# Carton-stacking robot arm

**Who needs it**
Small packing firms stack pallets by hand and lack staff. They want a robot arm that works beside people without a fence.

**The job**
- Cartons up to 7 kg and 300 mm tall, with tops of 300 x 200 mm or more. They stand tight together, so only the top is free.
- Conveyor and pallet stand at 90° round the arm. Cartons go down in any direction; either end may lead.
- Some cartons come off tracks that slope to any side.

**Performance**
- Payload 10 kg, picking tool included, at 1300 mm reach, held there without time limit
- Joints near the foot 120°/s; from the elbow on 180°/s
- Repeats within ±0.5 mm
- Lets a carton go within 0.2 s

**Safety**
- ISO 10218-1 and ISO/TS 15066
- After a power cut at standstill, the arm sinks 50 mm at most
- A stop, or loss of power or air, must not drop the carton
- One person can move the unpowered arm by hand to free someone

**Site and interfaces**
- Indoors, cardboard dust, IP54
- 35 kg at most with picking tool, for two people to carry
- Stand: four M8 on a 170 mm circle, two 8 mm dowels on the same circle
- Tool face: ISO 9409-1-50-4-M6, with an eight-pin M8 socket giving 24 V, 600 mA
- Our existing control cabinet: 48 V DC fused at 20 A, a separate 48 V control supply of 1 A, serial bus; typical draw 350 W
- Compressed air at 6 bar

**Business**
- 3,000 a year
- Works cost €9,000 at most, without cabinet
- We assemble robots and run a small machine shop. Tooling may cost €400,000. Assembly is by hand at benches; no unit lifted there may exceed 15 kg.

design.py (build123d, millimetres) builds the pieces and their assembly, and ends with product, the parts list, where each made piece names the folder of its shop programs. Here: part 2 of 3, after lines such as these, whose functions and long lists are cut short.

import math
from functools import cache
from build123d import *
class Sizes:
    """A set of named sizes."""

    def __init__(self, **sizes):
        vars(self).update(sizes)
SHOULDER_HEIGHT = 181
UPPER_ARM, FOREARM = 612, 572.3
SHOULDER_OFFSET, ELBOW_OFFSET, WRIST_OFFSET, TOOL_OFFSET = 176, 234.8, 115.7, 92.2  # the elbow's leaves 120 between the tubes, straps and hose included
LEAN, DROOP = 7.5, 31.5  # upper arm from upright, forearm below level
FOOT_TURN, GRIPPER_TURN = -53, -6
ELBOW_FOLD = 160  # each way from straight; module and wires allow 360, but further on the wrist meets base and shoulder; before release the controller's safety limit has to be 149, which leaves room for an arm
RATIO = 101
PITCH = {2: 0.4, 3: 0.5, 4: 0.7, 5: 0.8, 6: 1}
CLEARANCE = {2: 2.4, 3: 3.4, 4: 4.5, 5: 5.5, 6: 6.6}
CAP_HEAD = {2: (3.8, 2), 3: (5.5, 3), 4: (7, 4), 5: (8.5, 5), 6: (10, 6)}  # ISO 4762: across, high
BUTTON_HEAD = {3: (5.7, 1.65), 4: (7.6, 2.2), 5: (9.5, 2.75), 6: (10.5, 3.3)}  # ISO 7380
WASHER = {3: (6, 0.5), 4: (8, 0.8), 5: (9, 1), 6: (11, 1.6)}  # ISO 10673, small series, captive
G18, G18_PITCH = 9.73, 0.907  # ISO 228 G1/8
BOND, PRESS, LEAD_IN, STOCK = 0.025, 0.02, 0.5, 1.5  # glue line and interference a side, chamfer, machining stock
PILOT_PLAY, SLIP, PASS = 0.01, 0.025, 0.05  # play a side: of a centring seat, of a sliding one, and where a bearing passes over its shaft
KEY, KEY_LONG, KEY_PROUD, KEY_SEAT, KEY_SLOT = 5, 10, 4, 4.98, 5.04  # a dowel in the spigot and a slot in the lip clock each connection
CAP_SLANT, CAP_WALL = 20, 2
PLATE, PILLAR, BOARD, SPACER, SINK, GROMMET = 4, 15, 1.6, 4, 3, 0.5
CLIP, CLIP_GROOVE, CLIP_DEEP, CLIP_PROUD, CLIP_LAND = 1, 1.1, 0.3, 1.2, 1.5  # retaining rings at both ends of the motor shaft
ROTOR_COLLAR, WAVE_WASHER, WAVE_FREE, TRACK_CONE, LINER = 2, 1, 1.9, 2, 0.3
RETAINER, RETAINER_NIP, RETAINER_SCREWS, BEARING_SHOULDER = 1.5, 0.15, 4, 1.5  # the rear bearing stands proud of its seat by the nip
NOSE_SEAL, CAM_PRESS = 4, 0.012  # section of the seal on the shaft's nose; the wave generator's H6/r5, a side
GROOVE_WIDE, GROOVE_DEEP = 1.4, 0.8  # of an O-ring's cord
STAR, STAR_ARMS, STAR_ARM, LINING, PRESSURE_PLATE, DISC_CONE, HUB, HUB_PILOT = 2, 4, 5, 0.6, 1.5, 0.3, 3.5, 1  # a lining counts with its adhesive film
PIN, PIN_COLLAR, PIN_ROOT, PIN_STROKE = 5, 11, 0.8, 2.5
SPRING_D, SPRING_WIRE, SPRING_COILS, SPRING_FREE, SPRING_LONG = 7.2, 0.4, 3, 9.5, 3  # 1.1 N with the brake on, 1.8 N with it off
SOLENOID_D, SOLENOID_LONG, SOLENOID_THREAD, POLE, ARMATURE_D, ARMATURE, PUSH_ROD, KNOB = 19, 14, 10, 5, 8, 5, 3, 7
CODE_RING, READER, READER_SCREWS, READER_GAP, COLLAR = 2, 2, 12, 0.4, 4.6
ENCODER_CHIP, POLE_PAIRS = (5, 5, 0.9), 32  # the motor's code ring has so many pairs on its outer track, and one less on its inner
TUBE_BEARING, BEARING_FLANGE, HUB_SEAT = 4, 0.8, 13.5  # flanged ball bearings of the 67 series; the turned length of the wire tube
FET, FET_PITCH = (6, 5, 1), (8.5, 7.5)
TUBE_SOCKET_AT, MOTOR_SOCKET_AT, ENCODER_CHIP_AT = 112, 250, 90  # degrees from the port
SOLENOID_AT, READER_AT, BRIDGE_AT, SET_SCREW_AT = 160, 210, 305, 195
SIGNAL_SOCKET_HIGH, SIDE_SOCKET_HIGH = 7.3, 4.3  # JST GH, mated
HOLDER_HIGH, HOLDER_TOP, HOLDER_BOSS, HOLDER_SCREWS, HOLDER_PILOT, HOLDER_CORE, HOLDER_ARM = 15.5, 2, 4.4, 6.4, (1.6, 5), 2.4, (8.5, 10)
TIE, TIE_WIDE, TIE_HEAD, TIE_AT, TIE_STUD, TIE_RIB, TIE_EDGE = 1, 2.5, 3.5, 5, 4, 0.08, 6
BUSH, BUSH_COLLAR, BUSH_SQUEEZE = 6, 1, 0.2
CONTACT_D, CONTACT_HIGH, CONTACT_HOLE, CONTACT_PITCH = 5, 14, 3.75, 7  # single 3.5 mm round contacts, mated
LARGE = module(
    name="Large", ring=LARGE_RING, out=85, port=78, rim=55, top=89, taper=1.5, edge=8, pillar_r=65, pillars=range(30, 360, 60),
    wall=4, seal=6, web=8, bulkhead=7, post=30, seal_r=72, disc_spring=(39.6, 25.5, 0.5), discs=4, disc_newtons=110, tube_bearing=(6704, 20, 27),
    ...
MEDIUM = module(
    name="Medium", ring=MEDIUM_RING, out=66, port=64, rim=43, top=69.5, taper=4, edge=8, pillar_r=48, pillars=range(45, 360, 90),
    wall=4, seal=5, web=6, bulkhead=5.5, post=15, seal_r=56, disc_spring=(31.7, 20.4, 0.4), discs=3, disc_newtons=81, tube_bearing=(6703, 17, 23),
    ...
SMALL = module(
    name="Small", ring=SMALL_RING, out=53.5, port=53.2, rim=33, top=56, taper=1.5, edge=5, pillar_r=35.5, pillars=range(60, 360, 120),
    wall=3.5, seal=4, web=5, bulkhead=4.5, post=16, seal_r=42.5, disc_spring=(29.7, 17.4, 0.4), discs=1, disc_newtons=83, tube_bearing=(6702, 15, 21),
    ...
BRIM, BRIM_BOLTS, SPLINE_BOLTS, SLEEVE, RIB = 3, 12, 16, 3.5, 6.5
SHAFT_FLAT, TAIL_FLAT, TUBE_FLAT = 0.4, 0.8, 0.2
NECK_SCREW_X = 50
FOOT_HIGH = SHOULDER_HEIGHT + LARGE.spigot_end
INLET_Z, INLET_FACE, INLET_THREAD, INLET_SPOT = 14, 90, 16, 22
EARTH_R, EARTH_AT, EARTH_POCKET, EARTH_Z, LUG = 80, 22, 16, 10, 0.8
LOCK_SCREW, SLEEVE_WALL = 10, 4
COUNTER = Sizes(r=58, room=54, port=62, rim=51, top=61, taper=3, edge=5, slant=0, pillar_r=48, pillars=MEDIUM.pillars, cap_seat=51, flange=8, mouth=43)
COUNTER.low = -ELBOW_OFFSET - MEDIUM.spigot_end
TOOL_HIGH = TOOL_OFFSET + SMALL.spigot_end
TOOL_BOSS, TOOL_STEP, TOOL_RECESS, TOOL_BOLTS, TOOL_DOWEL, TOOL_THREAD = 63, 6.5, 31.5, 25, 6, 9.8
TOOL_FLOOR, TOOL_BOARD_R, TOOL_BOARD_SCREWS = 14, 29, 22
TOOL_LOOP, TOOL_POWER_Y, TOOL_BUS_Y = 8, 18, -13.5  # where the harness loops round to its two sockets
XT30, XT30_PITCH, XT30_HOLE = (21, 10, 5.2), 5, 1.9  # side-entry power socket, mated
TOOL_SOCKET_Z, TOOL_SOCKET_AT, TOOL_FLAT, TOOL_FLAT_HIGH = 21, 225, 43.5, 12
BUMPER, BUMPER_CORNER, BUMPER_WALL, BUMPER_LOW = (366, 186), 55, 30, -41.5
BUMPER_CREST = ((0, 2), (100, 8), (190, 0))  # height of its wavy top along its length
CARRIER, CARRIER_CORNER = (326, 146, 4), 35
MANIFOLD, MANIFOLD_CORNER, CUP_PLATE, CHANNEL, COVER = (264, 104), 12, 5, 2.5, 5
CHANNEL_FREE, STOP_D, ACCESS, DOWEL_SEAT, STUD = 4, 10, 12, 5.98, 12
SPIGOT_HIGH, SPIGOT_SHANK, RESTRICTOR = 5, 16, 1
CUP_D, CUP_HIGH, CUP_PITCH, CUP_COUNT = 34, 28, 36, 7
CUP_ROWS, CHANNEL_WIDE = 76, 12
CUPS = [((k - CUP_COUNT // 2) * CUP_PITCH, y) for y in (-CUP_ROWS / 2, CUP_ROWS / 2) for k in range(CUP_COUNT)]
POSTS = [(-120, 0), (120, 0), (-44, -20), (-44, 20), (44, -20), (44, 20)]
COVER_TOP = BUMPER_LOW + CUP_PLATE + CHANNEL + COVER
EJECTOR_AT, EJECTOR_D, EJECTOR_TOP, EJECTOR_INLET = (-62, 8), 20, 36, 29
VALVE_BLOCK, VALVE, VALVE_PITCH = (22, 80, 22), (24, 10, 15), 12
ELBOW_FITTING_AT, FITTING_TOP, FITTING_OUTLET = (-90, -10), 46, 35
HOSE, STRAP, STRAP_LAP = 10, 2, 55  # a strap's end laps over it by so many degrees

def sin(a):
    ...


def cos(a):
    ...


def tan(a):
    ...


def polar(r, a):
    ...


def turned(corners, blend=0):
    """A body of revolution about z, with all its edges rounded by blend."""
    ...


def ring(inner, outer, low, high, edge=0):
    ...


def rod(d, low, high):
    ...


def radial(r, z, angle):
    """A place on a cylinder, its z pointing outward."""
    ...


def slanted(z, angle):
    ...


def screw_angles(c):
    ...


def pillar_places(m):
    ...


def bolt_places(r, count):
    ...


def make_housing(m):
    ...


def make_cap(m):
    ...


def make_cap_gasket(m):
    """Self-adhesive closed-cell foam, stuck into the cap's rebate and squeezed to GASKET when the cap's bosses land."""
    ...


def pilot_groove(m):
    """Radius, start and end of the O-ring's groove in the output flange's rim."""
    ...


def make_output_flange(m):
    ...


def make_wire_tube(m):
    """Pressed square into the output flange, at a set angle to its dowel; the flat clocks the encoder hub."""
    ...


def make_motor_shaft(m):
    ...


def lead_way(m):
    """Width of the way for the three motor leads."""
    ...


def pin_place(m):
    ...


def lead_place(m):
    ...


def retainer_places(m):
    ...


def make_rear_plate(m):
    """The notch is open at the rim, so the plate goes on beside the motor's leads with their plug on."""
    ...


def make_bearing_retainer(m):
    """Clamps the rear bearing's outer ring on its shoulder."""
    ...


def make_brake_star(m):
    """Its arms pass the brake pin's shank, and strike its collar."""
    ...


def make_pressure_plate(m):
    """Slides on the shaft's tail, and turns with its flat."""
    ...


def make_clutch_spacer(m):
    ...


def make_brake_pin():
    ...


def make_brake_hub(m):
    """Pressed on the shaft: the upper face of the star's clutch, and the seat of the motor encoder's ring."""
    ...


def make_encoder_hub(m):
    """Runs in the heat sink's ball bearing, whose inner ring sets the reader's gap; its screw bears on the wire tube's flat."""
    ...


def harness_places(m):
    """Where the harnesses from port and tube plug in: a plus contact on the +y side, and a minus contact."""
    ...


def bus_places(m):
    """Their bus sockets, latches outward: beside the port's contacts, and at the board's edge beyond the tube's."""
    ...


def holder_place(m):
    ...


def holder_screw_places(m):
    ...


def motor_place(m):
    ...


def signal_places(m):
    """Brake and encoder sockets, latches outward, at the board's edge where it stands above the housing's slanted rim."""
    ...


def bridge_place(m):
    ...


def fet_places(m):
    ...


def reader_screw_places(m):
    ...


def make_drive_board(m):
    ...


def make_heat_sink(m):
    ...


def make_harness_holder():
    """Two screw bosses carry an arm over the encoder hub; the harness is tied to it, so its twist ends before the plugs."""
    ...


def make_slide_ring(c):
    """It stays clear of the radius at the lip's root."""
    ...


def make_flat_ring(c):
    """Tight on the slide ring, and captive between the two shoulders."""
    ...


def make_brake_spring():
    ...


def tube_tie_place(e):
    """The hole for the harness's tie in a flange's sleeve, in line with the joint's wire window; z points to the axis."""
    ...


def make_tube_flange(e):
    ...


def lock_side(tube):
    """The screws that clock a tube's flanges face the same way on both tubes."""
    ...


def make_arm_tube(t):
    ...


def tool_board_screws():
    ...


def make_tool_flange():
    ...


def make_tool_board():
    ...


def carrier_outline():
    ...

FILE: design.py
def make_carrier_plate():
    with BuildPart() as part:
        extrude(carrier_outline(), CARRIER[2])
        Hole(SPIGOT_SHANK / 2)
        with Locations((0, TOOL_BOLTS)):
            Hole(DOWEL_SEAT / 2)
        with Locations(ELBOW_FITTING_AT):
            Hole(CLEARANCE[5] / 2)
    return part.part


def gripper_spigot_section():
    """Pressed into the carrier plate; it enters the 31.5 H7 recess of ISO 9409-1."""
    shank, head = SPIGOT_SHANK / 2 + PRESS, TOOL_RECESS / 2 - 0.02
    return [(5, -CARRIER[2]), (shank, -CARRIER[2], LEAD_IN), (shank, 0), (head, 0), (head, SPIGOT_HIGH, 1), (5, SPIGOT_HIGH)]


def make_gripper_spigot():
    return turned(gripper_spigot_section())


def manifold_outline():
    with BuildSketch() as plate:
        RectangleRounded(*MANIFOLD, MANIFOLD_CORNER)
        with Locations(*POSTS):
            Circle(CLEARANCE[5] / 2, mode=Mode.SUBTRACT)
        with Locations(*bolt_places(TOOL_BOLTS, 4)):  # the tool screws go in through here
            Circle(ACCESS / 2, mode=Mode.SUBTRACT)
    return plate.sketch


def make_cup_plate():
    with BuildPart() as part:
        extrude(manifold_outline(), CUP_PLATE)
        with Locations(*CUPS):
            Hole(G18 / 2)
    return part.part


def make_channel_gasket():
    """Closed-cell foam, squeezed to CHANNEL: its H-shaped window leads the vacuum from the ejector to both rows of cups."""
    with BuildPart() as part:
        with BuildSketch():
            add(manifold_outline())
            with GridLocations(0, CUP_ROWS, 1, 2):
                SlotCenterToCenter(CUP_PITCH * (CUP_COUNT - 1), CHANNEL_WIDE, mode=Mode.SUBTRACT)
            with Locations((EJECTOR_AT[0], 0)):
                Rectangle(CHANNEL_WIDE, CUP_ROWS, mode=Mode.SUBTRACT)
            with Locations(*POSTS):
                Circle(STOP_D / 2 + 0.25, mode=Mode.SUBTRACT)
        extrude(amount=CHANNEL_FREE)
    return part.part


def make_cover_plate():
    with BuildPart() as part:
        extrude(manifold_outline(), COVER)
        with Locations(EJECTOR_AT):
            Hole(G18 / 2)
    return part.part


def bumper_outside():
    crest = [*[(-x, z) for x, z in BUMPER_CREST[:0:-1]], *BUMPER_CREST]
    with BuildPart() as part:
        with BuildSketch(Plane.XY.offset(BUMPER_LOW)):
            RectangleRounded(*BUMPER, BUMPER_CORNER)
        extrude(amount=15 - BUMPER_LOW, taper=1)
        with BuildSketch(Plane.XZ.offset(-BUMPER[1])):
            with BuildLine():
                Spline(*crest)
                Polyline(crest[0], (crest[0][0], 20), (crest[-1][0], 20), crest[-1])
            make_face()
        extrude(amount=2 * BUMPER[1], mode=Mode.SUBTRACT)
        fillet(part.faces().sort_by(Axis.Z)[-1].edges(), 3)
    return part.part


def bumper_rooms():
    """The opening round the manifold, and above it the rebate that the carrier plate lies in."""
    with BuildPart() as opening:
        with BuildSketch(Plane.XY.offset(BUMPER_LOW)):
            RectangleRounded(BUMPER[0] - 2 * BUMPER_WALL, BUMPER[1] - 2 * BUMPER_WALL, BUMPER_CORNER - BUMPER_WALL)
        extrude(amount=-BUMPER_LOW - CARRIER[2], taper=1)
    with BuildPart() as rebate:
        with BuildSketch(Plane.XY.offset(-CARRIER[2])):
            RectangleRounded(CARRIER[0] + 0.4, CARRIER[1] + 0.4, CARRIER_CORNER)
        extrude(amount=20, taper=-2)
    return opening.part, rebate.part


def make_bumper():
    with BuildPart() as part:
        add(bumper_outside())
        add(bumper_rooms(), mode=Mode.SUBTRACT)
    return part.part


# ================================================================ Bought parts
# Screws and pillars go in with thread locker, which also seals the threads in the bulkheads, and those of cups and ejector
def screw(d, long, head):
    """A screw under a turned head of that outline, with its hexagon socket."""
    top = head[-1][1]
    with BuildPart() as part:
        add(turned([(0, -long), (d / 2, -long, 0.12 * d), (d / 2, head[0][1]), *head, (0, top)]))
        with BuildSketch(Plane.XY.offset(top)):
            RegularPolygon(0.36 * d, 6)
        extrude(amount=-0.4 * d, mode=Mode.SUBTRACT)
    return part.part


def make_cap_screw(d, long):
    across, high = CAP_HEAD[d]
    return screw(d, long, [(across / 2, 0), (across / 2, high, 0.1 * d)])


def button_head(d, z):
    across, high = BUTTON_HEAD[d]
    return [(across / 2, z), (across / 2, z + 0.15 * high), (0.45 * across, z + 0.4 * high), (0.21 * across, z + high)]


def make_button_screw(d, long):
    return screw(d, long, button_head(d, 0))


def make_connection_screw(c):
    across, thick = WASHER[c.screw]
    return screw(c.screw, c.length - thick, [(across / 2, 0), (across / 2, thick), *button_head(c.screw, thick)])


def make_set_screw(d, long):
    return screw(d, long, [(0.4 * d, 0)])


def make_lock_nut():
    with BuildPart() as part:
        with BuildSketch():
            RegularPolygon(4, 6, major_radius=False)
            Circle(2.5, mode=Mode.SUBTRACT)
        extrude(amount=4.7)
        add(ring(2.5, 3.75, 4.7, 6.2))
    return part.part


def make_standoff(d, long, stud=0):
    """Hexagon pillar, tapped at the top; at the bottom a stud, or tapped as well."""
    with BuildPart() as part:
        with BuildSketch():
            RegularPolygon({3: 5.5, 5: 8}[d] / 2, 6, major_radius=False)
        extrude(amount=long)
        add(rod(d, long - 2 * d - 1, long), mode=Mode.SUBTRACT)
        add(rod(d, -stud, 0)) if stud else add(rod(d, 0, 2 * d + 1), mode=Mode.SUBTRACT)
    return part.part


def make_flexspline(m):
    """The hat: a thin toothed sleeve, its diaphragm, and the brim with the O-ring's groove."""
    r, z, groove = m.pitch_r, m.ledge, m.relief + 2
    with BuildPart() as part:
        add(turned([(r - 0.8, m.nose), (r, m.nose), (r, z - 0.8), (m.relief - 1, z - 0.8), (m.relief - 1, z - BRIM), (m.gear_r - PILOT_PLAY, z - BRIM),
                    (m.gear_r - PILOT_PLAY, z, LEAD_IN), (groove + 1, z), (groove + 1, z - 1.2), (groove - 1, z - 1.2), (groove - 1, z), (r - 0.8, z)]))
        with Locations(*bolt_places(m.brim_bolts, BRIM_BOLTS)):
            Hole(CLEARANCE[m.bolt] / 2, m.out)
    return part.part


def raceway(m, r):
    z = (m.race + m.ledge - BRIM) / 2
    return [(r, z - m.roller), (r + m.roller, z), (r, z + m.roller)]


def make_outer_race(m):
    r = m.race_r + 0.03
    with BuildPart() as part:
        add(turned([(r, m.race), (m.gear_r - PILOT_PLAY, m.race, 0.3), (m.gear_r - PILOT_PLAY, m.ledge - BRIM), (r, m.ledge - BRIM), *raceway(m, r)[::-1]]))
        with Locations(*bolt_places(m.brim_bolts, BRIM_BOLTS)):
            Hole(CLEARANCE[m.bolt] / 2, m.out)
    return part.part


def race_thread_end(m):
    return m.gear_face - m.web + m.bolt_long + 2


def make_inner_race(m):
    """Inner ring of the crossed roller bearing, with its row of rollers."""
    top = m.ledge - BRIM - 1
    with BuildPart() as part:
        add(turned([(m.pitch_r + 1, m.race), (m.race_r, m.race), *raceway(m, m.race_r), (m.race_r, top), (m.pitch_r + 1, top)]))
        add([Pos(x, y) * rod(m.bolt, m.race, race_thread_end(m)) for x, y in bolt_places(m.spline_bolts, SPLINE_BOLTS)], mode=Mode.SUBTRACT)
    return part.part


def make_circular_spline(m):
    """Its face has an O-ring's groove inside the bolt circle."""
    groove, half = (m.face_ring + m.cord) / 2, GROOVE_WIDE * m.cord / 2
    with BuildPart() as part:
        add(turned([(m.pitch_r + 0.2, m.gear_face, 0.3), (m.spline_r, m.gear_face, LEAD_IN), (m.spline_r, m.race), (m.pitch_r + 0.2, m.race)]))
        add(ring(groove - half, groove + half, m.gear_face, m.gear_face + GROOVE_DEEP * m.cord), mode=Mode.SUBTRACT)
        with Locations(*bolt_places(m.spline_bolts, SPLINE_BOLTS)):
            Hole(CLEARANCE[m.bolt] / 2, m.out)
    return part.part


def make_wave_generator(m):
    """The cam inside its thin ball bearing, drawn round; its bore has a flat, and its face a recess for the retaining ring and two M3 holes for a puller."""
    r, ball = m.pitch_r - 0.85, m.pitch_r / 7
    with BuildPart() as part:
        with BuildSketch(Plane.XY.offset(m.nose)):
            Circle(r)
            Circle(m.end_d / 2, mode=Mode.SUBTRACT)
        extrude(amount=m.cam_wide)
        chamfer(part.edges().filter_by(GeomType.CIRCLE), 0.3)
        with Locations((m.end_d / 2 - SHAFT_FLAT + PILOT_PLAY, 0, m.nose)):
            Box(2, m.end_d / 2, m.cam_wide - LEAD_IN, align=(Align.MIN, Align.CENTER, Align.MIN))
        with BuildSketch(Plane.XY.offset(m.nose)):
            Circle(r - 1)
            Circle(r - 1 - ball, mode=Mode.SUBTRACT)
            with PolarLocations(r - 1 - ball / 2, 23):
                Circle(ball / 2 - 0.1, mode=Mode.SUBTRACT)
        extrude(amount=2, mode=Mode.SUBTRACT)
        add(rod(m.shaft + 6, m.nose, m.clips[0] + CLIP), mode=Mode.SUBTRACT)
        with PolarLocations(m.shaft / 2 + 5.5, 2, 90):
            Hole(1.5, m.out)
    return part.part


def make_stator(m):
    """The lamination stack between its two potted end windings."""
    bore, iron, copper, top = m.rotor + 0.5, m.stator - BOND, m.stator - 2.5, m.iron + m.stack
    return turned([(bore, m.iron), (bore + 1, m.iron), (bore + 1, m.iron - m.winding, 1.5), (copper, m.iron - m.winding, 1.5), (copper, m.iron), (iron, m.iron),
                   (iron, top), (copper, top), (copper, top + m.winding, 1.5), (bore + 1, top + m.winding, 1.5), (bore + 1, top), (bore, top)])


def make_rotor(m):
    """A steel hub with ten magnets."""
    with BuildPart() as part:
        with BuildSketch(Plane.XY.offset(m.iron)):
            Circle(m.rotor)
            Circle(m.middle_d / 2, mode=Mode.SUBTRACT)
            with PolarLocations(m.rotor, 10):
                Rectangle(5, 1.5, mode=Mode.SUBTRACT)
        extrude(amount=m.stack)
        chamfer(part.edges().filter_by(GeomType.CIRCLE).group_by(SortBy.RADIUS)[0], 0.3)
    return part.part


def make_lip_seal(bore, outside, wide):
    """Drawn free: its rubber case is tight in the seat, and its lip tight on the shaft."""
    r, R = bore / 2, outside / 2 + 0.1
    return turned([(r + 0.6, 0), (R, 0), (R, wide, 0.3), (R - 1, wide), (R - 1, 1), (r + 1.4, 1), (r + 1.2, wide - 0.5), (r - 0.3, wide - 0.8), (r - 0.3, wide - 1.3)])


def make_o_ring(bore, cord):
    with BuildPart() as part:
        Torus((bore + cord) / 2, cord / 2)
    return part.part


def ball_row(r, z):
    """The section of a ball bearing's row of balls, as a ridge on its inner ring"""
    return [(r, z - 1), (r + 0.6, z), (r, z + 1)]


def make_bearing_inner_ring(m):
    r, bore, wide = m.inner_d / 2, m.shaft / 2, m.bearing_wide
    return turned([(bore, 0, 0.3), (r, 0, 0.3), *ball_row(r, wide / 2), (r, wide, 0.3), (bore, wide, 0.3)])


def make_bearing_outer_ring(m):
    r, outside, wide = m.inner_d / 2 + 0.03, m.bearing_d / 2, m.bearing_wide
    return turned([(r, 0, 0.3), (outside, 0, 0.3), (outside, wide, 0.3), (r, wide, 0.3), *ball_row(r, wide / 2)[::-1]])


def make_clip(m):
    with BuildPart() as part:
        add(ring(m.end_d / 2 - CLIP_DEEP, m.end_d / 2 + CLIP_PROUD, 0, CLIP))
        with Locations((m.end_d / 2, 0)):
            Box(6, 2, 3 * CLIP, mode=Mode.SUBTRACT)
    return part.part


def make_tube_bearing_outer_ring(m):
    inside, r = m.tube_bearing[1] / 2 + 1.15, m.tube_bearing[2] / 2
    return turned([(inside, BEARING_FLANGE - TUBE_BEARING), (r, BEARING_FLANGE - TUBE_BEARING, 0.2), (r, 0), (r + 0.75, 0), (r + 0.75, BEARING_FLANGE), (inside, BEARING_FLANGE)])


def make_disc_spring(m):
    """Drawn as fitted, pressed six tenths flat: on the crest of its curve, where its force hardly changes with tolerance or wear."""
    outside, bore, thick = m.disc_spring
    return turned([(bore / 2, 0), (outside / 2, DISC_CONE), (outside / 2, DISC_CONE + thick), (bore / 2, thick)])


def make_dowel(d, long):
    return turned([(0, 0), (d / 2, 0, 0.1 * d), (d / 2, long, 0.1 * d), (0, long)])


def make_contact():
    """A round contact soldered into the board, with its sleeved mate on it."""
    return turned([(0, -BOARD - 1), (1.75, -BOARD - 1), (1.75, 0), (CONTACT_D / 2, 0), (CONTACT_D / 2, CONTACT_HIGH, 1), (0, CONTACT_HIGH)])


def make_earth_lug():
    with BuildPart() as part:
        with BuildSketch():
            Circle(4)
            Rectangle(12, 4, align=(Align.MAX, Align.CENTER))
            Circle(2.15, mode=Mode.SUBTRACT)
        extrude(amount=LUG)
        add(Pos(-9.5, 0) * make_block(5, 4, 4))
    return part.part


def make_grommet(m):
    """Edging that lines the rear plate's notch, with a lip on each face."""
    r, long = lead_way(m) / 2, m.disc - m.lead_r - 0.5
    with BuildPart() as part:
        for grow, low, high, mode in ((GROMMET, -PLATE, 0, Mode.ADD), (2 * GROMMET, 0, GROMMET, Mode.ADD), (2 * GROMMET, -PLATE - GROMMET, -PLATE, Mode.ADD),
                                      (0, -PLATE - GROMMET, GROMMET, Mode.SUBTRACT)):
            with BuildSketch(Plane.XY.offset(low)):
                Circle(r + grow)
                Rectangle(long, 2 * (r + grow), align=(Align.MIN, Align.CENTER))
            extrude(amount=high - low, mode=mode)
        split(bisect_by=Plane.YZ.offset(long), keep=Keep.BOTTOM)
    return part.part


def make_harness_bush(m):
    """Slit rubber bush round the three wires; the tube's bore squeezes it onto them."""
    r, collar = m.tube_bore / 2 + BUSH_SQUEEZE, m.tube / 2
    with BuildPart() as part:
        add(turned([(0, -BUSH_COLLAR), (collar, -BUSH_COLLAR, 0.3), (collar, 0), (r, 0), (r, BUSH, LEAD_IN), (0, BUSH)]))
        with BuildSketch():
            SlotOverall(3 * m.tube_wire, m.tube_wire)
        extrude(amount=BUSH, both=True, mode=Mode.SUBTRACT)
    return part.part


def tie_loop(*side):
    """A cable tie's strap, drawn tight round what runs along x; side: the corners (y, z) of one half."""
    corners = [*side, *[(-y, z) for y, z in side[::-1]]]
    with BuildPart() as part:
        with BuildSketch(Plane.YZ):
            Polygon(*corners, align=None)
            offset(amount=TIE)
            Polygon(*corners, align=None, mode=Mode.SUBTRACT)
        extrude(amount=TIE_WIDE / 2, both=True)
    return part.part


def make_cable_tie(wire):
    """Round the harness holder's arm and the three wires on it."""
    half = HOLDER_ARM[1] / 2
    with BuildPart() as part:
        add(tie_loop((half, -HOLDER_TOP), (half, 0), (1.5 * wire, wire)))
        with Locations((0, -half - TIE / 2, -HOLDER_TOP / 2)):
            Box(TIE_WIDE + 0.4, TIE_HEAD, TIE_HEAD, align=(Align.CENTER, Align.MAX, Align.CENTER))
    return part.part


def make_tube_tie(wire):
    """A cable tie whose head has a ribbed stud."""
    r = TIE_STUD / 2 + TIE_RIB
    with BuildPart() as part:
        add(turned([(0, -TIE_HEAD), (r, -TIE_HEAD, LEAD_IN), (r, 0.2), (r + 1.5, 0.2), (r + 1.5, TIE_HEAD), (0, TIE_HEAD)]))
        add(tie_loop((1.5 * wire, TIE_HEAD + TIE / 2), (1.5 * wire, TIE_HEAD + TIE / 2 + wire)))
    return part.part


def make_solenoid():
    """Push solenoid with a threaded nose, whose bore is the brake pin's upper guide; the room inside ends the armature's stroke."""
    rod_r, room, top = PUSH_ROD / 2 + 0.05, ARMATURE_D / 2 + 0.1, POLE + ARMATURE + PIN_STROKE
    return turned([(PIN / 2, -SINK, 0.3), (SOLENOID_THREAD / 2, -SINK), (SOLENOID_THREAD / 2, 0), (SOLENOID_D / 2, 0), (SOLENOID_D / 2, SOLENOID_LONG, 0.5),
                   (rod_r, SOLENOID_LONG), (rod_r, top), (room, top), (room, POLE), (rod_r, POLE), (rod_r, PIN_STROKE + 0.5), (PIN / 2, PIN_STROKE + 0.5)])


def make_plunger():
    """Push rod, armature and tail, drawn pulled in; a finger on the knob frees the brake without power."""
    r, knob = PUSH_ROD / 2, SOLENOID_LONG + 0.5
    return turned([(0, 0), (r, 0, 0.3), (r, POLE), (ARMATURE_D / 2, POLE), (ARMATURE_D / 2, POLE + ARMATURE), (r, POLE + ARMATURE),
                   (r, knob), (KNOB / 2, knob), (KNOB / 2, knob + 1.5, 0.5), (0, knob + 1.5)])


def make_block(long, wide, high):
    with BuildPart() as part:
        with BuildSketch():
            Rectangle(long, wide)
        extrude(amount=high)
    return part.part


def make_socket(deep, wide, high):
    """A board header with its keyed plug latched in."""
    with BuildPart() as part:
        add(make_block(deep, wide, 0.65 * high))
        add(make_block(deep - 1, wide - 1, high))
        add(Pos(deep / 2, 0, 0.45 * high) * make_block(1.6, wide / 3, 0.5 * high))
    return part.part


def make_reader():
    with BuildPart() as part:
        with BuildSketch():
            with Locations((-2, 0)):
                RectangleRounded(10.5, READER_SCREWS + 5, 1.5)
            with GridLocations(0, READER_SCREWS, 1, 2):
                Circle(CLEARANCE[2] / 2, mode=Mode.SUBTRACT)
        extrude(amount=READER)
        add(make_block(5, 6, 3.6))
    return part.part


def make_base_connector():
    return turned([(0, -17), (INLET_THREAD / 2, -17, 0.5), (INLET_THREAD / 2, 0), (10.5, 0), (10.5, 7, 0.5), (9, 7), (9, 22, 1), (7, 22), (7, 12), (0, 12)])


def make_tool_socket():
    """IEC 61076-2-104 M8, eight pins."""
    with BuildPart() as part:
        add(turned([(0, -9), (4, -9, 0.4), (4, 0), (5, 0), (5, 2), (4, 2), (4, 10, 0.4), (3, 10), (3, 4), (0, 4)]))
        with BuildSketch(Plane.XY.offset(4)):
            with Locations((0, 0), *bolt_places(1.9, 7)):
                Circle(0.35)
        extrude(amount=5)
    return part.part


def make_tool_plug():
    """Angled, with its nut on the tool socket's thread."""
    with BuildPart() as part:
        add(turned([(4, 3), (5, 3), (5, 18, 1), (0, 18), (0, 10), (4, 10)]))
        add(radial(0, 14, 90) * rod(6, 0, 9))
    return part.part


def make_cup():
    """Bellows cup on its G1/8 nipple; through its restrictor an open cup leaks 9 l/min at most."""
    r, low = CUP_D / 2, -CUP_HIGH
    return turned([(RESTRICTOR / 2, CUP_PLATE), (RESTRICTOR / 2, CUP_PLATE - 1), (2, CUP_PLATE - 1),
                   (2, low + 6), (r - 1, low), (r, low), (r, low + 1.5), (9, low + 5.5), (5.5, low + 9), (6.5, low + 11), (5, low + 13),
                   (5, -4), (7, -4), (7, 0), (G18 / 2, 0), (G18 / 2, CUP_PLATE)])


def make_ejector():
    """Stands on its G1/8 vacuum port; air comes in at the side and leaves through the silencer on top. The block holds its switch, and carries the supply and the blow-off valve."""
    top, inlet = EJECTOR_TOP - COVER_TOP, EJECTOR_INLET - COVER_TOP
    with BuildPart() as part:
        add(turned([(2.5, -COVER), (G18 / 2, -COVER), (G18 / 2, 0), (EJECTOR_D / 2, 0, 1), (EJECTOR_D / 2, inlet - 7, 1), (7, inlet - 7), (7, top, 1), (2.5, top)]))
        with BuildSketch():
            RectangleRounded(*VALVE_BLOCK[:2], 2)
            Circle(2.5, mode=Mode.SUBTRACT)
        extrude(amount=VALVE_BLOCK[2])
        add([Pos(-(VALVE_BLOCK[0] + VALVE[0]) / 2, k * VALVE_PITCH, 3) * make_block(*VALVE) for k in (1, 2)])
        add(radial(0, inlet, 180) * rod(10, 4, 13))
        add(radial(0, inlet, 180) * rod(4, 0, 13), mode=Mode.SUBTRACT)
    return part.part


def make_hose_fitting():
    """Push-in elbow from the 10 mm hose to the 6 mm tube, on an M5 stud."""
    with BuildPart() as part:
        add(turned([(0, -STUD), (2.5, -STUD, 0.5), (2.5, 0), (4, 0), (4, 22), (9, 26), (9, FITTING_TOP, 1.5), (3.5, FITTING_TOP), (3.5, 30), (0, 30)]))
        add(fitting_outlet() * rod(10, 5, 15))
        add(fitting_outlet() * rod(4, 0, 15), mode=Mode.SUBTRACT)
    return part.part


def fitting_outlet():
    return Pos(0, 0, FITTING_OUTLET) * Rot(Y=-60)


def make_strap(s):
    """A band round the tube and the hose, which lies on its +x side; its end is pressed down on it."""
    r, eye = s.tube.r, HOSE / 2
    spread = s.wide / 2 * abs(tan(s.slant)) + 2
    centre = Vector(r + eye + 0.6, spread)
    leave = math.degrees(math.atan2(centre.Y, centre.X) + math.acos((r - eye) / centre.length))
    with BuildPart() as part:
        with BuildSketch():
            for grow, mode in ((STRAP, Mode.ADD), (0, Mode.SUBTRACT)):
                with BuildLine():
                    tube = CenterArc((0, 0), r + grow, leave, 180 - leave)
                    hose = CenterArc(centre, eye + grow, 0, leave)
                    Line(hose @ 1, tube @ 0)
                    Line(((hose @ 0).X, 0), hose @ 0)
                    mirror(about=Plane.XZ)
                make_face(mode=mode)
        extrude(amount=s.wide / 2, both=True)
        with BuildSketch(Plane.XZ.rotated((0, 0, leave + 5))):
            with Locations((r + STRAP / 2, 0)):
                Rectangle(1.5 * STRAP, s.wide, align=(Align.MIN, Align.CENTER))
        revolve(axis=Axis.Z, revolution_arc=STRAP_LAP)
    return part.part


# ================================================================ Where everything lies
X, Y, Z = Vector(1, 0, 0), Vector(0, 1, 0), Vector(0, 0, 1)
FLIP = Rot(X=180)
UP_ARM, DOWN_FOREARM = Vector(-sin(LEAN), 0, cos(LEAN)), Vector(-cos(DROOP), 0, -sin(DROOP))


def frame(origin, x, z):
    return Location(Plane(origin, x, z))


def spot(at, x=0, y=0, z=0):
    return [round(v, 4) for v in (at * Pos(x, y, z)).position]


def way(at, x=0, y=0, z=0):
    return [round(v, 7) for v in ((at * Pos(x, y, z)).position - at.position).normalized()]


def port_of(at, m):
    """The shoulder of a port, z pointing out of it."""
    return at * Location(Plane.YZ.offset(m.port))


BASE = frame(Z * SHOULDER_HEIGHT, Y, Z)
SHOULDER_JOINT = frame(BASE.position + Y * SHOULDER_OFFSET, UP_ARM, Y)
ELBOW = frame(SHOULDER_JOINT.position + UP_ARM * UPPER_ARM, -UP_ARM, Y)
COUNTERPART = frame(ELBOW.position - Y * ELBOW_OFFSET, DOWN_FOREARM, -Y)
WRIST_1 = frame(COUNTERPART.position + DOWN_FOREARM * FOREARM, -DOWN_FOREARM, -Y)
WRIST_2 = frame(WRIST_1.position + Y * WRIST_OFFSET, -Y, X)
WRIST_3 = frame(WRIST_2.position - X * WRIST_OFFSET, X, Z)
FOOT = Rot(Z=FOOT_TURN)
TOOL = WRIST_3 * Pos(0, 0, -TOOL_OFFSET) * Rot(Z=GRIPPER_TURN)
ALONG_UPPER_ARM, ALONG_FOREARM = SHOULDER_JOINT * Location(Plane.YZ), COUNTERPART * Location(Plane.YZ)

# Each joint: the link of its housing, the link of its output, the lip that the output stands in, how the wires lie in it, and its angle from the controller's zero
LINKS = ["foot", "shoulder link", "upper arm", "forearm", "wrist 1 link", "wrist 2 link", "tool link"]
JOINTS = [Sizes(name="base", m=LARGE, at=BASE, case=LINKS[1], output=LINKS[0], lip=FOOT * Pos(0, 0, FOOT_HIGH), wires=90, angle=0, swing=360),
          Sizes(name="shoulder", m=LARGE, at=SHOULDER_JOINT, case=LINKS[2], output=LINKS[1], lip=port_of(BASE, LARGE), wires=0, angle=90 - LEAN, swing=360),
          Sizes(name="elbow", m=MEDIUM, at=ELBOW, case=LINKS[2], output=LINKS[3], lip=COUNTERPART * Pos(0, 0, COUNTER.low) * FLIP,
                wires=90, angle=LEAN - 90 - DROOP, swing=ELBOW_FOLD),
          Sizes(name="wrist 1", m=SMALL, at=WRIST_1, case=LINKS[3], output=LINKS[4], lip=port_of(WRIST_2, SMALL), wires=0, angle=-90 - DROOP, swing=360),
          Sizes(name="wrist 2", m=SMALL, at=WRIST_2, case=LINKS[4], output=LINKS[5], lip=port_of(WRIST_3, SMALL), wires=0, angle=-90, swing=360),
          Sizes(name="wrist 3", m=SMALL, at=WRIST_3, case=LINKS[5], output=LINKS[6], lip=TOOL * Pos(0, 0, TOOL_HIGH), wires=90, angle=GRIPPER_TURN, swing=360)]

ALUMINIUM, SHEET, CASTING = "aluminium 6061-T6", "aluminium 5052-H32", "aluminium A356"
GREY, BLUE, BRIGHT = "#6c6d6c paint", "#a2cfcb plastic", "aluminium"

pieces, shapes, places = {}, {}, {}
bodies = {link: [] for link in LINKS}
joins, joints, stops, couples, followers, springs, drives, cables = [], [], [], [], [], [], [], []


def made(material, finish, **more):
    return dict(material=material, finish=finish, **more)


def bought(name, finish=None, grams=None, **more):
    return {key: value for key, value in dict(bought=name, finish=finish, grams=grams, **more).items() if value}


def thread(male, d, start, end, pitch=None, at=(0, 0)):
    return {"male": male, "d": d, "pitch": pitch or PITCH[d], "from": [*at, start], "to": [*at, end]}


def fit(name, entry, body, where, make, *sizes):
    """Lays copies of a piece on a body; gives the copy's name, or a list of names for a list of places."""
    if name not in pieces:
        pieces[name] = entry if "bought" in entry else dict(entry, folder=name.lower().replace(" ", "_"))
        shapes[name], places[name] = make(*sizes), []
    names = []
    for at in where if isinstance(where, list) else [where]:
        places[name].append(at)
        names.append(f"{name}-{len(places[name])}")
    bodies.setdefault(body, []).extend(names)
    return names if isinstance(where, list) else names[0]


def copies(name):
    return [at * shapes[name] for at in places[name]]


def put(what, direction=None, travel=None):
    step = {"put": what if isinstance(what, list) else [what]}
    return dict(step, **{"from": direction, "travel": travel}) if direction else step


def group(name, *steps):
    return {"group": name, "steps": list(steps)}


def join(how, holder, *held):
    joins.extend([one, holder, how] for one in held)


def fit_dowel(c, at, body):
    return fit("Connection dowel", bought(f"ISO2338 {KEY}x{KEY_LONG}"), body, at * radial(c.spigot + KEY_PROUD - KEY_LONG, c.band / 2, 0), make_dowel, KEY, KEY_LONG)

def fit_clip(j, z):
    return fit(f"{j.m.name} retaining ring", bought(f"external circlip without lugs, {j.m.end_d} x {CLIP}", "blackened steel", 0.7, material="spring steel", flexible=True),
               f"{j.name} rotor", j.at * Pos(0, 0, z), make_clip, j.m)


def fit_signal_socket(name, poles, body, where):
    return fit(name, bought(f"JST GH header and plug, {poles} poles", "white plastic", 0.4), body, where, make_socket, 4.2, 3.2 + 1.25 * poles, SIGNAL_SOCKET_HIGH)


def fit_side_socket(name, poles, body, where):
    return fit(name, bought(f"JST GH side header and plug, {poles} poles", "white plastic", 0.6), body, where, make_block, 5, 3.2 + 1.25 * poles, SIDE_SOCKET_HIGH)


def fit_o_ring(name, bore, cord, body, where):
    return fit(name, bought(f"ORING {bore:g}x{cord:g}", material="rubber NBR"), body, where, make_o_ring, bore, cord)


def bush_place(j):
    """The output end of a joint's wire tube; the wires lie side by side along x."""
    return j.lip * Pos(0, 0, j.m.tube_end - j.m.spigot_end) * Rot(Z=j.wires)


def fit_motor(j, housing):
    """Shaft seal, stator, and the shaft with its rotor, bearings and rear plate. The rear bearing locates the shaft both ways against the wave generator's
    207, 120 and 66 N: the retainer clamps its outer ring, and its inner ring is pressed on, with the clutch's springs behind it.
    The front bearing floats on a wave washer, which preloads both with 30, 24 and 21 N, at 960 MPa or less."""
    m, at, n, rotor_body = j.m, j.at, j.m.name, f"{j.name} rotor"
    up, down = way(at, z=1), way(at, z=-1)
    motor = f"frameless servo motor {2 * m.stator:g} x {m.stack}, three-phase 48 V {m.motor} at {m.amps} A"
    seal_d, seal_wide = m.shaft_seal
    seal = fit(f"{n} shaft seal", bought(f"shaft seal {m.shaft} x {seal_d} x {seal_wide} NBR", "black rubber", 2, material="rubber NBR"), j.case,
               at * Pos(0, 0, m.washer_seat - 0.5) * FLIP, make_lip_seal, m.shaft, seal_d, seal_wide)
    stator = fit(f"{n} stator", bought(motor, "copper", m.motor_grams[0]), j.case, at, make_stator, m)
    j.shaft = fit(f"{n} motor shaft", made("steel C45", "steel"), rotor_body, at * Rot(Z=SET_SCREW_AT), make_motor_shaft, m)
    rotor = fit(f"{n} rotor", bought(motor, "blackened steel", m.motor_grams[1]), rotor_body, at, make_rotor, m)
    seats = [at * Pos(0, 0, z) for z in (m.front_bearing, m.rear_bearing)]
    inner = fit(f"{n} bearing inner ring", bought(f"BEARING {m.bearing}"), rotor_body, seats, make_bearing_inner_ring, m)
    outer = fit(f"{n} bearing outer ring", bought(f"BEARING {m.bearing}"), j.case, seats, make_bearing_outer_ring, m)
    washer = fit(f"{n} wave washer", bought(f"wave spring washer for bearings of {m.bearing_d}, three waves, {m.wave} thick, free height {WAVE_FREE}", "steel", 0.5, material="spring steel"),
                 j.case, at * Pos(0, 0, m.washer_seat), ring, m.bearing_d / 2 - 1.7, m.bearing_d / 2 - 0.2, 0, WAVE_WASHER)
    plate = fit(f"{n} rear plate", made(ALUMINIUM, BRIGHT), j.case, at, make_rear_plate, m)
    retainer = fit(f"{n} bearing retainer", made("steel C45", "blackened steel"), j.case, at * Pos(0, 0, m.tail), make_bearing_retainer, m)
    screws = fit("Retainer screw", bought("ISO4762 M2x5"), j.case, [at * Pos(x, y, m.tail + RETAINER) for x, y in retainer_places(m)], make_cap_screw, 2, 5)
    pillars = fit("Board pillar", bought(f"hexagon pillar M3 x {PILLAR}, stud 10", "zinc steel", 3, threads=[thread(True, 3, 0, -10), thread(False, 3, PILLAR, PILLAR - 7)]),
                  j.case, [at * Pos(x, y, m.deck) for x, y in pillar_places(m)], make_standoff, 3, PILLAR, 10)
    grommet = fit(f"{n} lead grommet", bought(f"adhesive-lined nylon grommet edging for {PLATE} mm plate, cut to length", "black plastic", 0.2, material="PA6"), j.case,
                  at * Pos(0, 0, m.deck) * lead_place(m), make_grommet, m)
    join("press", housing, seal)
    join("glue", plate, grommet)
    join("press", j.shaft, *inner)
    join("glue", housing, stator)
    join("glue", j.shaft, rotor)
    drives.append({"joint": j.name, "by": [stator, rotor], "rated": m.rated, "peak": m.peak, "speed": m.speed, "brake": True})
    return [put(seal, up, 140), put(washer, up, 140), put(stator, up, 130),
            group(f"{j.name} rear plate", put(plate), put([inner[1], outer[1]], up, 20), put(retainer, up, 20), put(screws, up, 20), put(grommet, way(at * lead_place(m), x=1), 25)),
            group(f"{j.name} shaft", put(j.shaft), put(rotor, up, 80), put([inner[0], outer[0]], down, 60), put(f"@{j.name} rear plate", up, 40)),
            put(f"@{j.name} shaft", up, 175), put(pillars, up, 80)]


def fit_reducer(j, housing):
    """Strain wave unit, output flange with the wire tube, and the seals of the grease room: an O-ring on each side of the flange's bolts, and a lip on all that turns.
    The wave generator is started on its flat and pressed home while the shaft's tail stands on an anvil; at the least interference it holds 23, 9 and 6 Nm without play."""
    m, at, n, rotor_body = j.m, j.at, j.m.name, f"{j.name} rotor"
    up, down, out = way(at, z=1), way(at, z=-1), j.lip * Pos(0, 0, -j.m.spigot_end)
    # Catalogue units of 142, 110 and 80 across, in the high-torque series
    unit = f"strain wave reducer size {m.gear}, ratio 100, hollow hat type with crossed roller bearing"
    bolts = bolt_places(m.spline_bolts, SPLINE_BOLTS)
    threads = [thread(False, m.bolt, m.race, race_thread_end(m), at=xy) for xy in bolts]
    flexspline = fit(f"{n} flexspline", bought(unit, "steel", m.gear_grams[0]), j.case, at, make_flexspline, m)
    outer = fit(f"{n} roller bearing outer ring", bought(unit, "steel", m.gear_grams[1]), j.case, at, make_outer_race, m)
    inner = fit(f"{n} roller bearing inner ring", bought(unit, "steel", m.gear_grams[2], threads=threads), j.output, out, make_inner_race, m)
    spline = fit(f"{n} circular spline", bought(unit, "blackened steel", m.gear_grams[3]), j.output, out, make_circular_spline, m)
    cam = fit(f"{n} wave generator", bought(unit, "steel", m.gear_grams[4]), rotor_body, at * Rot(Z=SET_SCREW_AT), make_wave_generator, m)
    o_ring = fit_o_ring(f"{n} O-ring", 2 * m.relief + 2, 1.5, j.case, at * Pos(0, 0, m.ledge - 0.6))
    face_ring = fit_o_ring(f"{n} face O-ring", m.face_ring, m.cord, j.output, out * Pos(0, 0, m.gear_face + GROOVE_DEEP * m.cord / 2))
    rim_ring = fit_o_ring(f"{n} rim O-ring", 2 * m.spline_r, m.cord, j.output, out * Pos(0, 0, sum(pilot_groove(m)[1:]) / 2))
    bolt = f"{n} reducer screw", bought(f"ISO4762 M{m.bolt}x{m.bolt_long}")
    brim_screws = fit(*bolt, j.case, [at * Pos(x, y, m.race) * FLIP for x, y in bolt_places(m.brim_bolts, BRIM_BOLTS)], make_cap_screw, m.bolt, m.bolt_long)
    flange_screws = fit(*bolt, j.output, [out * Pos(x, y, m.gear_face - m.web) * FLIP for x, y in bolts], make_cap_screw, m.bolt, m.bolt_long)
    flange = fit(f"{n} output flange", made(ALUMINIUM, BRIGHT), j.output, out, make_output_flange, m)
    j.tube = fit(f"{n} wire tube", made(ALUMINIUM, BRIGHT), j.output, at * Rot(Z=SET_SCREW_AT), make_wire_tube, m)
    liner = fit(f"{n} tube liner", bought(f"PTFE sleeving {m.tube_bore} x {LINER}, cut to length", "white plastic", material="PTFE"), j.output,
                at, ring, m.tube_bore / 2 - LINER, m.tube_bore / 2 + 2 * PRESS, m.tube_end + BUSH + 0.5, m.tube_top + 0.5)
    dowel = fit_dowel(m.ring, j.lip, j.output)
    clip = fit_clip(j, m.clips[0])
    seal = fit(f"{n} output seal", bought(f"shaft seal {2 * m.track_r:g} x {2 * m.seal_r:g} x {m.seal} NBR", "black rubber", 4 * m.seal - 10, material="rubber NBR"),
               j.case, at * Pos(0, 0, m.seal_floor - m.seal), make_lip_seal, 2 * m.track_r, 2 * m.seal_r, m.seal)
    nose = m.tip_d, m.tip_d + 2 * NOSE_SEAL, NOSE_SEAL
    nose_seal = fit(f"{n} nose seal", bought("shaft seal {} x {} x {} NBR with garter spring".format(*nose), "black rubber", 2, material="rubber NBR"), j.output,
                    out * Pos(0, 0, m.gear_face - NOSE_SEAL), make_lip_seal, *nose)
    join("press", j.shaft, cam)
    join("press", flange, j.tube, dowel, nose_seal)
    join("press", j.tube, liner)
    join("press", housing, seal)
    parent, child = sorted((j.case, j.output), key=LINKS.index)
    joints.append({"name": j.name, "type": "hinge", "on": parent, "moves": child, "at": spot(at, z=raceway(m, 0)[1][1]), "axis": up,
                   "range": [-j.swing - j.angle, j.swing - j.angle]})
    joints.append({"name": rotor_body, "type": "hinge", "on": j.case, "moves": rotor_body, "at": spot(at, z=m.floor), "axis": up})
    ratio, driven = (RATIO, spline) if child == j.output else (-RATIO, flexspline)
    couples.append({"follows": rotor_body, "drive": j.name, "ratio": ratio, "between": [cam, driven], "unit": True})
    return [group(f"{j.name} reducer", put([flexspline, outer, inner, spline, cam]), put(o_ring, up, 10), put(face_ring, down, 10)),
            put(f"@{j.name} reducer", down, 60), put(brim_screws, down, 70), put(clip, down, 20),
            group(f"{j.name} output", put(flange), put(j.tube, up, 20), put([nose_seal, liner, rim_ring], up, 160)), put(f"@{j.name} output", down, 160),
            put(flange_screws, down, 60), put(seal, down, 30), put(dowel, way(j.lip, x=1), 20)]


def fit_brake(j):
    """The brake pin, and the star in its clutch. Disc springs press the star between two linings; at a friction of 0.35 it slips at 5, 2.3 and 0.67 Nm,
     and below what harms the reducer. The hub is pressed on while the shaft's nose stands on an anvil.
    Two packs of discs stand rim to rim, 0.6 from solid. With star and plate ground the stack strays 0.4 at worst, which changes their force by a fifth at most."""
    m, at, n, body, pin_body = j.m, j.at, j.m.name, f"{j.name} rotor", f"{j.name} brake pin"
    up, down, on_pin = way(at, z=1), way(at, z=-1), at * Pos(*pin_place(m), m.deck)
    (outside, bore, thick), e = m.disc_spring, m.encoder
    spacer = fit(f"{n} clutch spacer", made("steel C45", "blackened steel"), body, at, make_clutch_spacer, m)
    discs = fit(f"{n} disc spring", bought(f"disc spring {outside} x {bore} x {thick}, {m.disc_newtons} N", "blackened steel", material="spring steel"), body,
                [at * pack * Pos(0, 0, k * thick) for pack, nest in ((Pos(0, 0, m.spring_seat), 1), (Pos(0, 0, m.pressure_plate) * FLIP, -1)) for k in range(m.discs)[::nest]],
                make_disc_spring, m)
    plate = fit(f"{n} pressure plate", made("steel C45", "blackened steel"), body, at * Rot(Z=SET_SCREW_AT) * Pos(0, 0, m.pressure_plate), make_pressure_plate, m)
    linings = fit(f"{n} friction ring", bought(f"friction lining washer {m.shaft + 0.5} x {m.code_d} x {LINING} over its adhesive film", "#5a4636 plastic", 0.5, material="phenolic laminate"), body,
                  [at * Pos(0, 0, z) for z in (m.star - LINING, m.star + STAR)], ring, m.shaft / 2 + 0.25, m.code_d / 2, 0, LINING)
    star = fit(f"{n} brake star", made("steel C45", "blackened steel"), f"{j.name} brake star", at * Pos(0, 0, m.star), make_brake_star, m)
    hub = fit(f"{n} brake hub", made("steel C45", "blackened steel"), body, at * Pos(0, 0, m.hub), make_brake_hub, m)
    clip = fit_clip(j, m.clips[1])
    code = fit(f"{n} motor code ring", bought(f"axial nonius code ring {e.outside} x {e.bore} on a steel back, {POLE_PAIRS} and {POLE_PAIRS - 1} pole pairs, for {e.chip}", "#3a2f2a plastic", 8),
               body, at * Pos(0, 0, m.hub + HUB), ring, e.bore / 2, e.outside / 2, 0, CODE_RING, 0.3)
    j.pin = fit("Brake pin", made("alloy steel 42CrMo4", "steel"), pin_body, on_pin, make_brake_pin)
    spring = fit("Brake spring", made("spring steel", "steel"), j.case, on_pin, make_brake_spring)
    join("press", j.shaft, hub)
    join("glue", plate, linings[0])
    join("glue", hub, linings[1], code)
    joints.append({"name": f"{j.name} clutch", "type": "hinge", "on": body, "moves": f"{j.name} brake star", "at": spot(at, z=m.star), "axis": up,
                   "holds_by": [linings[0], star]})
    joints.append({"name": pin_body, "type": "slide", "on": j.case, "moves": pin_body, "at": spot(on_pin), "axis": up, "range": [0, PIN_STROKE]})
    springs.append({"copy": spring, "from": [j.case, spot(on_pin)], "to": [pin_body, spot(on_pin, z=SPRING_LONG)]})
    return [put(spacer, up, 60), *[put(disc, up, 60) for disc in discs], put(plate, up, 60), put(linings[0], up, 60), put(star, up, 60),
            group(f"{j.name} hub", put(hub), put(linings[1], down, 10)), put(f"@{j.name} hub", up, 60), put(clip, up, 60), put(code, up, 60),
            group(f"{j.name} pin", put(j.pin), put(spring, down, 15)), put(f"@{j.name} pin", up, 70)]


def fit_board(j):
    """Drive board with its transistors, sockets and the motor encoder's sensor."""
    m, at, n = j.m, j.at, j.m.name
    up, top = way(at, z=1), at * Pos(0, 0, m.board + BOARD)
    board = fit(f"{n} drive board", made("FR4", "#1d6b3a plastic"), j.case, at * Pos(0, 0, m.board), make_drive_board, m)
    sockets = [fit(f"{n} motor socket", bought(f"{m.plug} header and keyed plug, 4 poles", "white plastic", round(math.prod(m.socket) / 600)),
                   j.case, top * motor_place(m), make_socket, *m.socket),
               fit_signal_socket("Brake socket", 2, j.case, top * signal_places(m)[0]), fit_signal_socket("Encoder socket", 4, j.case, top * signal_places(m)[1]),
               *fit_signal_socket("Bus socket", 3, j.case, [top * p for p in bus_places(m)])]
    for name, kind, colour, side in (("Plus contact", "socket", "red", 1), ("Minus contact", "pin", "black", -1)):
        sockets += fit(name, bought(f"3.5 mm round connector, 60 A: {kind} for boards, with its sleeved plug", f"{colour} plastic", 1.5), j.case,
                       [top * p * Pos(0, side * CONTACT_PITCH) for p in harness_places(m)], make_contact)
    fets = fit("Power transistor", bought("MOSFET BSC040N10NS5 100 V, TDSON-8", "black plastic", 0.1), j.case, [top * p for p in fet_places(m)], make_block, *FET)
    sensor = fit(m.encoder.piece, bought(f"absolute off-axis nonius encoder {m.encoder.chip}, 18 bit, DFN 5 x 5, 5 V", "black plastic", 0.07), j.case,
                 at * Pos(*polar(m.chip_r, ENCODER_CHIP_AT), m.board) * FLIP, make_block, *ENCODER_CHIP)
    spacers = fit("Board spacer", bought(f"solder-on spacer 3.2 x 6 x {SPACER}", "brass", 0.6), j.case, [top * Pos(x, y) for x, y in pillar_places(m)], ring, 1.6, 3, 0, SPACER)
    join("solder", board, *sockets, *spacers, *fets, sensor)
    return [group(f"{j.name} board", put(board), put([*sockets, *spacers, *fets], up, 10), put(sensor, way(at, z=-1), 10)), put(f"@{j.name} board", up, 60)]


def fit_heat_sink(j):
    """Heat sink with the brake solenoid and the output encoder; its bearing centres it on the wire tube before the cap pillars are tightened."""
    m, at, n, plunger_body = j.m, j.at, j.m.name, f"{j.name} brake plunger"
    up, down, top = way(at, z=1), way(at, z=-1), at * Pos(0, 0, m.sink_top)
    # 48 V for 0.1 s (23 W, 800 ampere-turns) start the stroke with 3.2 N against the spring's 1.1; a quarter duty then holds it
    on_pin, coil = top * Pos(*pin_place(m)), f"push solenoid {SOLENOID_D} x {SOLENOID_LONG}, stroke {PIN_STROKE}, 100 ohm, 48 V pulsed, 1.5 W"
    number, bore, outside = m.tube_bearing
    bearing = f"flanged ball bearing F{number}ZZ, {bore} x {outside} x {TUBE_BEARING}"
    sink = fit(f"{n} heat sink", made(SHEET, BRIGHT), j.case, at * Pos(0, 0, m.sink), make_heat_sink, m)
    pad = fit("Thermal pad", bought("thermal pad 15 x 21 x 3.5, 6 W/mK", "#8fa0b0 rubber", 3, material="silicone"), j.case,
              at * Pos(0, 0, m.sink) * bridge_place(m) * FLIP, make_block, 15, 21, 3.5)
    outer = fit(f"{n} tube bearing outer ring", bought(bearing, "steel", 3), j.case, top, make_tube_bearing_outer_ring, m)
    inner = fit(f"{n} tube bearing inner ring", bought(bearing, "steel", 1.5), j.output, top, ring, bore / 2, bore / 2 + 1.1, BEARING_FLANGE - TUBE_BEARING, BEARING_FLANGE, 0.2)
    solenoid = fit("Brake solenoid", bought(coil, "zinc steel", 23, threads=[thread(True, SOLENOID_THREAD, 0, -SINK, 1)]), j.case, on_pin, make_solenoid)
    plunger = fit("Brake plunger", bought(coil, "steel", 3), plunger_body, on_pin, make_plunger)
    reader = fit("Output encoder reader", bought("absolute magnetic encoder readhead, 19 bit, 3.3 V", "#1d6b3a plastic", 2), j.case,
                 top * Rot(Z=READER_AT) * Pos(m.reader_r, 0), make_reader)
    screws = fit("Reader screw", bought("ISO4762 M2x5"), j.case, [top * p * Pos(0, 0, READER) for p in reader_screw_places(m)], make_cap_screw, 2, 5)
    posts = fit(f"{n} cap pillar", bought(f"hexagon pillar M3 x {m.post}, stud 14", "brass", 0.2 * m.post, threads=[thread(True, 3, 0, -14), thread(False, 3, m.post, m.post - 7)]),
                j.case, [top * Pos(x, y) for x, y in pillar_places(m)], make_standoff, 3, m.post, 14)
    hub = fit(f"{n} encoder hub", made(ALUMINIUM, BRIGHT), j.output, at * Pos(0, 0, m.tube_top), make_encoder_hub, m)
    code = fit(f"{n} output code ring", bought(f"absolute magnetic code ring {m.code_d} x {m.out_ring_bore}", "#3a2f2a plastic", 4), j.output,
               at * Pos(0, 0, m.tube_top - COLLAR - CODE_RING), ring, m.out_ring_bore / 2, m.code_d / 2, 0, CODE_RING, 0.3)
    seat = at * radial(m.hub_bore / 2 - TUBE_FLAT + 5, m.tube_top - COLLAR / 2, SET_SCREW_AT)
    set_screw = fit("Encoder set screw", bought("ISO4026 M2x5"), j.output, seat, make_set_screw, 2, 5)
    holder = fit("Harness holder", made("PA6", "black plastic"), j.case, top * holder_place(m), make_harness_holder)
    holder_screws = fit("Holder screw", bought("thread-forming screw for plastics 2 x 8", "zinc steel", 0.2, threads=[thread(True, 2, 0, -8, -0.9)]), j.case,
                        [at * Pos(0, 0, m.sink) * p * FLIP for p in holder_screw_places(m)], make_cap_screw, 2, 8)
    j.tie = fit("Large harness tie" if m is LARGE else "Harness tie", bought(f"cable tie {TIE_WIDE} x 100", "white plastic", 0.2, material="PA6", flexible=True), j.case,
                top * holder_place(m) * Pos(-TIE_AT, 0, HOLDER_HIGH), make_cable_tie, m.tube_wire)
    join("tie", holder, j.tie)
    join("glue", sink, pad)
    join("press", sink, outer)
    join("press", hub, inner)
    join("glue", hub, code)
    # The coil holds plunger and pin down only while it has current
    joints.append({"name": plunger_body, "type": "slide", "on": j.case, "moves": plunger_body, "at": spot(on_pin, z=POLE), "axis": up, "range": [0, PIN_STROKE],
                   "holds_by": [solenoid, plunger]})
    stops.extend({"joint": plunger_body, "at": end, "between": [plunger, solenoid]} for end in (0, PIN_STROKE))
    followers.append({"joint": f"{j.name} brake pin", "between": [j.pin, plunger], "toward": 1})
    return [group(f"{j.name} encoder", put(hub), put(code, down, 15)),
            group(f"{j.name} heat sink", put(sink), put(pad, down, 10), put([inner, outer], up, 10), put(reader, up, 10), put(screws, up, 10),
                  put([solenoid, plunger], up, 10), put(f"@{j.name} encoder", up, 30), put(holder, up, 20), put(holder_screws, down, 15)),
            put(f"@{j.name} heat sink", up, 70), put(posts, up, 60), put(set_screw, way(seat, z=1), 70)]


def fit_joint(j):
    """A whole joint without its cap, built aside and run in alone. Its harness is then fed up the wire tube until the bush on it sits in the tube's end."""
    housing = fit(f"{j.m.name} housing", made(CASTING, GREY), j.case, j.at, make_housing, j.m)
    steps = [put(housing), *fit_motor(j, housing), *fit_brake(j), *fit_reducer(j, housing), *fit_board(j), *fit_heat_sink(j)]
    bush = fit(f"{j.m.name} harness bush", bought(f"slit strain-relief grommet {j.m.tube_bore} x {BUSH} for three wires of {j.m.tube_wire}", "black rubber", 0.5, material="rubber NBR"),
               j.output, bush_place(j), make_harness_bush, j.m)
    join("press", j.tube, bush)
    steps.append(put(bush, way(j.at, z=-1), 20))
    if j.m is SMALL:
        plug = fit("Neck screw", bought("ISO7380 M3x4", "stainless steel"), j.case, j.at * Pos(NECK_SCREW_X, 0, SMALL.r), make_button_screw, 3, 4)
        steps.append(put(plug, way(j.at, z=1), 20))
    return group(f"{j.name} joint", *steps)


def fit_cap(name, m, at, body):
    up = way(at, z=1)
    gasket = fit(f"{name} cap gasket", made("foam", "black rubber"), body, at * Location(slanted(m.rim, m.slant)), make_cap_gasket, m)
    cap = fit(f"{name} cap", made("PC-ABS", BLUE), body, at, make_cap, m)
    screws = fit("Cap screw", bought("ISO7380 M3x6", "stainless steel"), body, [at * Pos(x, y, m.cap_seat + CAP_WALL) for x, y in pillar_places(m)], make_button_screw, 3, 6)
    join("glue", cap, gasket)
    return [group(f"{cap} with gasket", put(cap), put(gasket, way(at, z=-1), 70)), put(f"@{cap} with gasket", up, 70), put(screws, up, 30)]


def fit_connection(name, c, at, body):
    """The screws round a lip, and the two rings that cover them."""
    seats = [at * radial(c.flat, c.band / 2, a) for a in screw_angles(c)]
    entry = bought(f"button head screw M{c.screw} x {c.length}, 10.9, with captive washer", "zinc steel", material="bolt steel 23MnB4",
                   threads=[thread(True, c.screw, 0, WASHER[c.screw][1] - c.length)])
    screws = fit(f"Connection screw M{c.screw}", entry, body, seats, make_connection_screw, c)
    slide = fit(f"{name} slide ring", made("PTFE", "white plastic", flexible=True), body, at, make_slide_ring, c)
    flat = fit(f"{name} flat ring", made("rubber NBR", "black rubber"), body, at, make_flat_ring, c)
    join("press", slide, flat)
    return [*[put(one, way(seat, z=1), 20) for one, seat in zip(screws, seats)], {"put": [slide], "in_place": "opened"}, {"put": [flat], "in_place": "opened"}]


def fit_tube(name, t, along, body, ends):
    """A tube with a flange bonded into each end, built aside."""
    tube = fit(name, made("aluminium 6063-T6", BRIGHT), body, along * Pos(0, 0, t.start), make_arm_tube, t)
    steps = [put(tube)]
    for flange_name, e, at in ends:
        flange = fit(flange_name, made(ALUMINIUM, BRIGHT), body, at, make_tube_flange, e)
        seat = at * radial(t.r, e.ring.band + e.collar + LOCK_SCREW, lock_side(t))
        lock = fit("Tube screw", bought("ISO7380 M3x6", "stainless steel"), body, seat, make_button_screw, 3, 6)
        dowel = fit_dowel(e.ring, at, body)
        join("glue", tube, flange)
        join("press", flange, dowel)
        steps += [put(flange, way(at, z=-1), 40), put(lock, way(seat, z=1), 30), put(dowel, way(at, x=1), 20)]
        if e.wire:
            tie = fit(f"{name} tie", bought(f"push-mount cable tie {TIE_WIDE} x 100 for a hole of {TIE_STUD}", "white plastic", 0.4, material="PA6"), body,
                      at * tube_tie_place(e), make_tube_tie, e.wire)
            join("press", flange, tie)
            steps.append({"put": [tie], "path": [[15 * v for v in way(at, y=-1)], [70 * v for v in way(at, z=-1)]]})
    return group(name.lower(), *steps)


def fit_tool_flange():
    body, up, top = LINKS[6], [0, 0, 1], TOOL * Pos(0, 0, TOOL_FLOOR + SPACER + BOARD)
    seat = TOOL * radial(TOOL_FLAT, TOOL_SOCKET_Z, TOOL_SOCKET_AT)
    flange = fit("Tool flange", made(ALUMINIUM, BRIGHT), body, TOOL, make_tool_flange)
    socket = fit("Tool socket", bought("M8 panel connector, 8 pins, 24 V 600 mA", "stainless steel", 6, threads=[thread(True, 8, 0, -9, 1), thread(True, 8, 2, 10, 1)]),
                 body, seat, make_tool_socket)
    spacers = fit("Board spacer", {}, body, [TOOL * Pos(x, y, TOOL_FLOOR) for x, y in tool_board_screws()], ring)
    board = fit("Tool board", made("FR4", "#1d6b3a plastic"), body, TOOL * Pos(0, 0, TOOL_FLOOR + SPACER), make_tool_board)
    sockets = [fit("Tool power socket", bought("XT30PW side header and keyed plug, 2 poles, 30 A", "yellow plastic", 2), body,
                   top * Pos(TOOL_LOOP - XT30[0] / 2, TOOL_POWER_Y), make_block, *XT30),
               fit_side_socket("Tool bus socket", 3, body, top * Pos(0, TOOL_BUS_Y)),
               fit_side_socket("Tool lead socket", 8, body, top * Rot(Z=TOOL_SOCKET_AT) * Pos(TOOL_BOARD_R - 6, 0))]
    screws = fit("Tool board screw", bought("ISO4762 M3x10"), body, [top * Pos(x, y) for x, y in tool_board_screws()], make_cap_screw, 3, 10)
    join("solder", board, *sockets, *spacers)
    return group("tool end", put(flange), put(socket, way(seat, z=1), 20),
                 group("tool board", put(board), put(sockets, up, 10), put(spacers, [0, 0, -1], 10)), put("@tool board", up, 30), put(screws, up, 30))
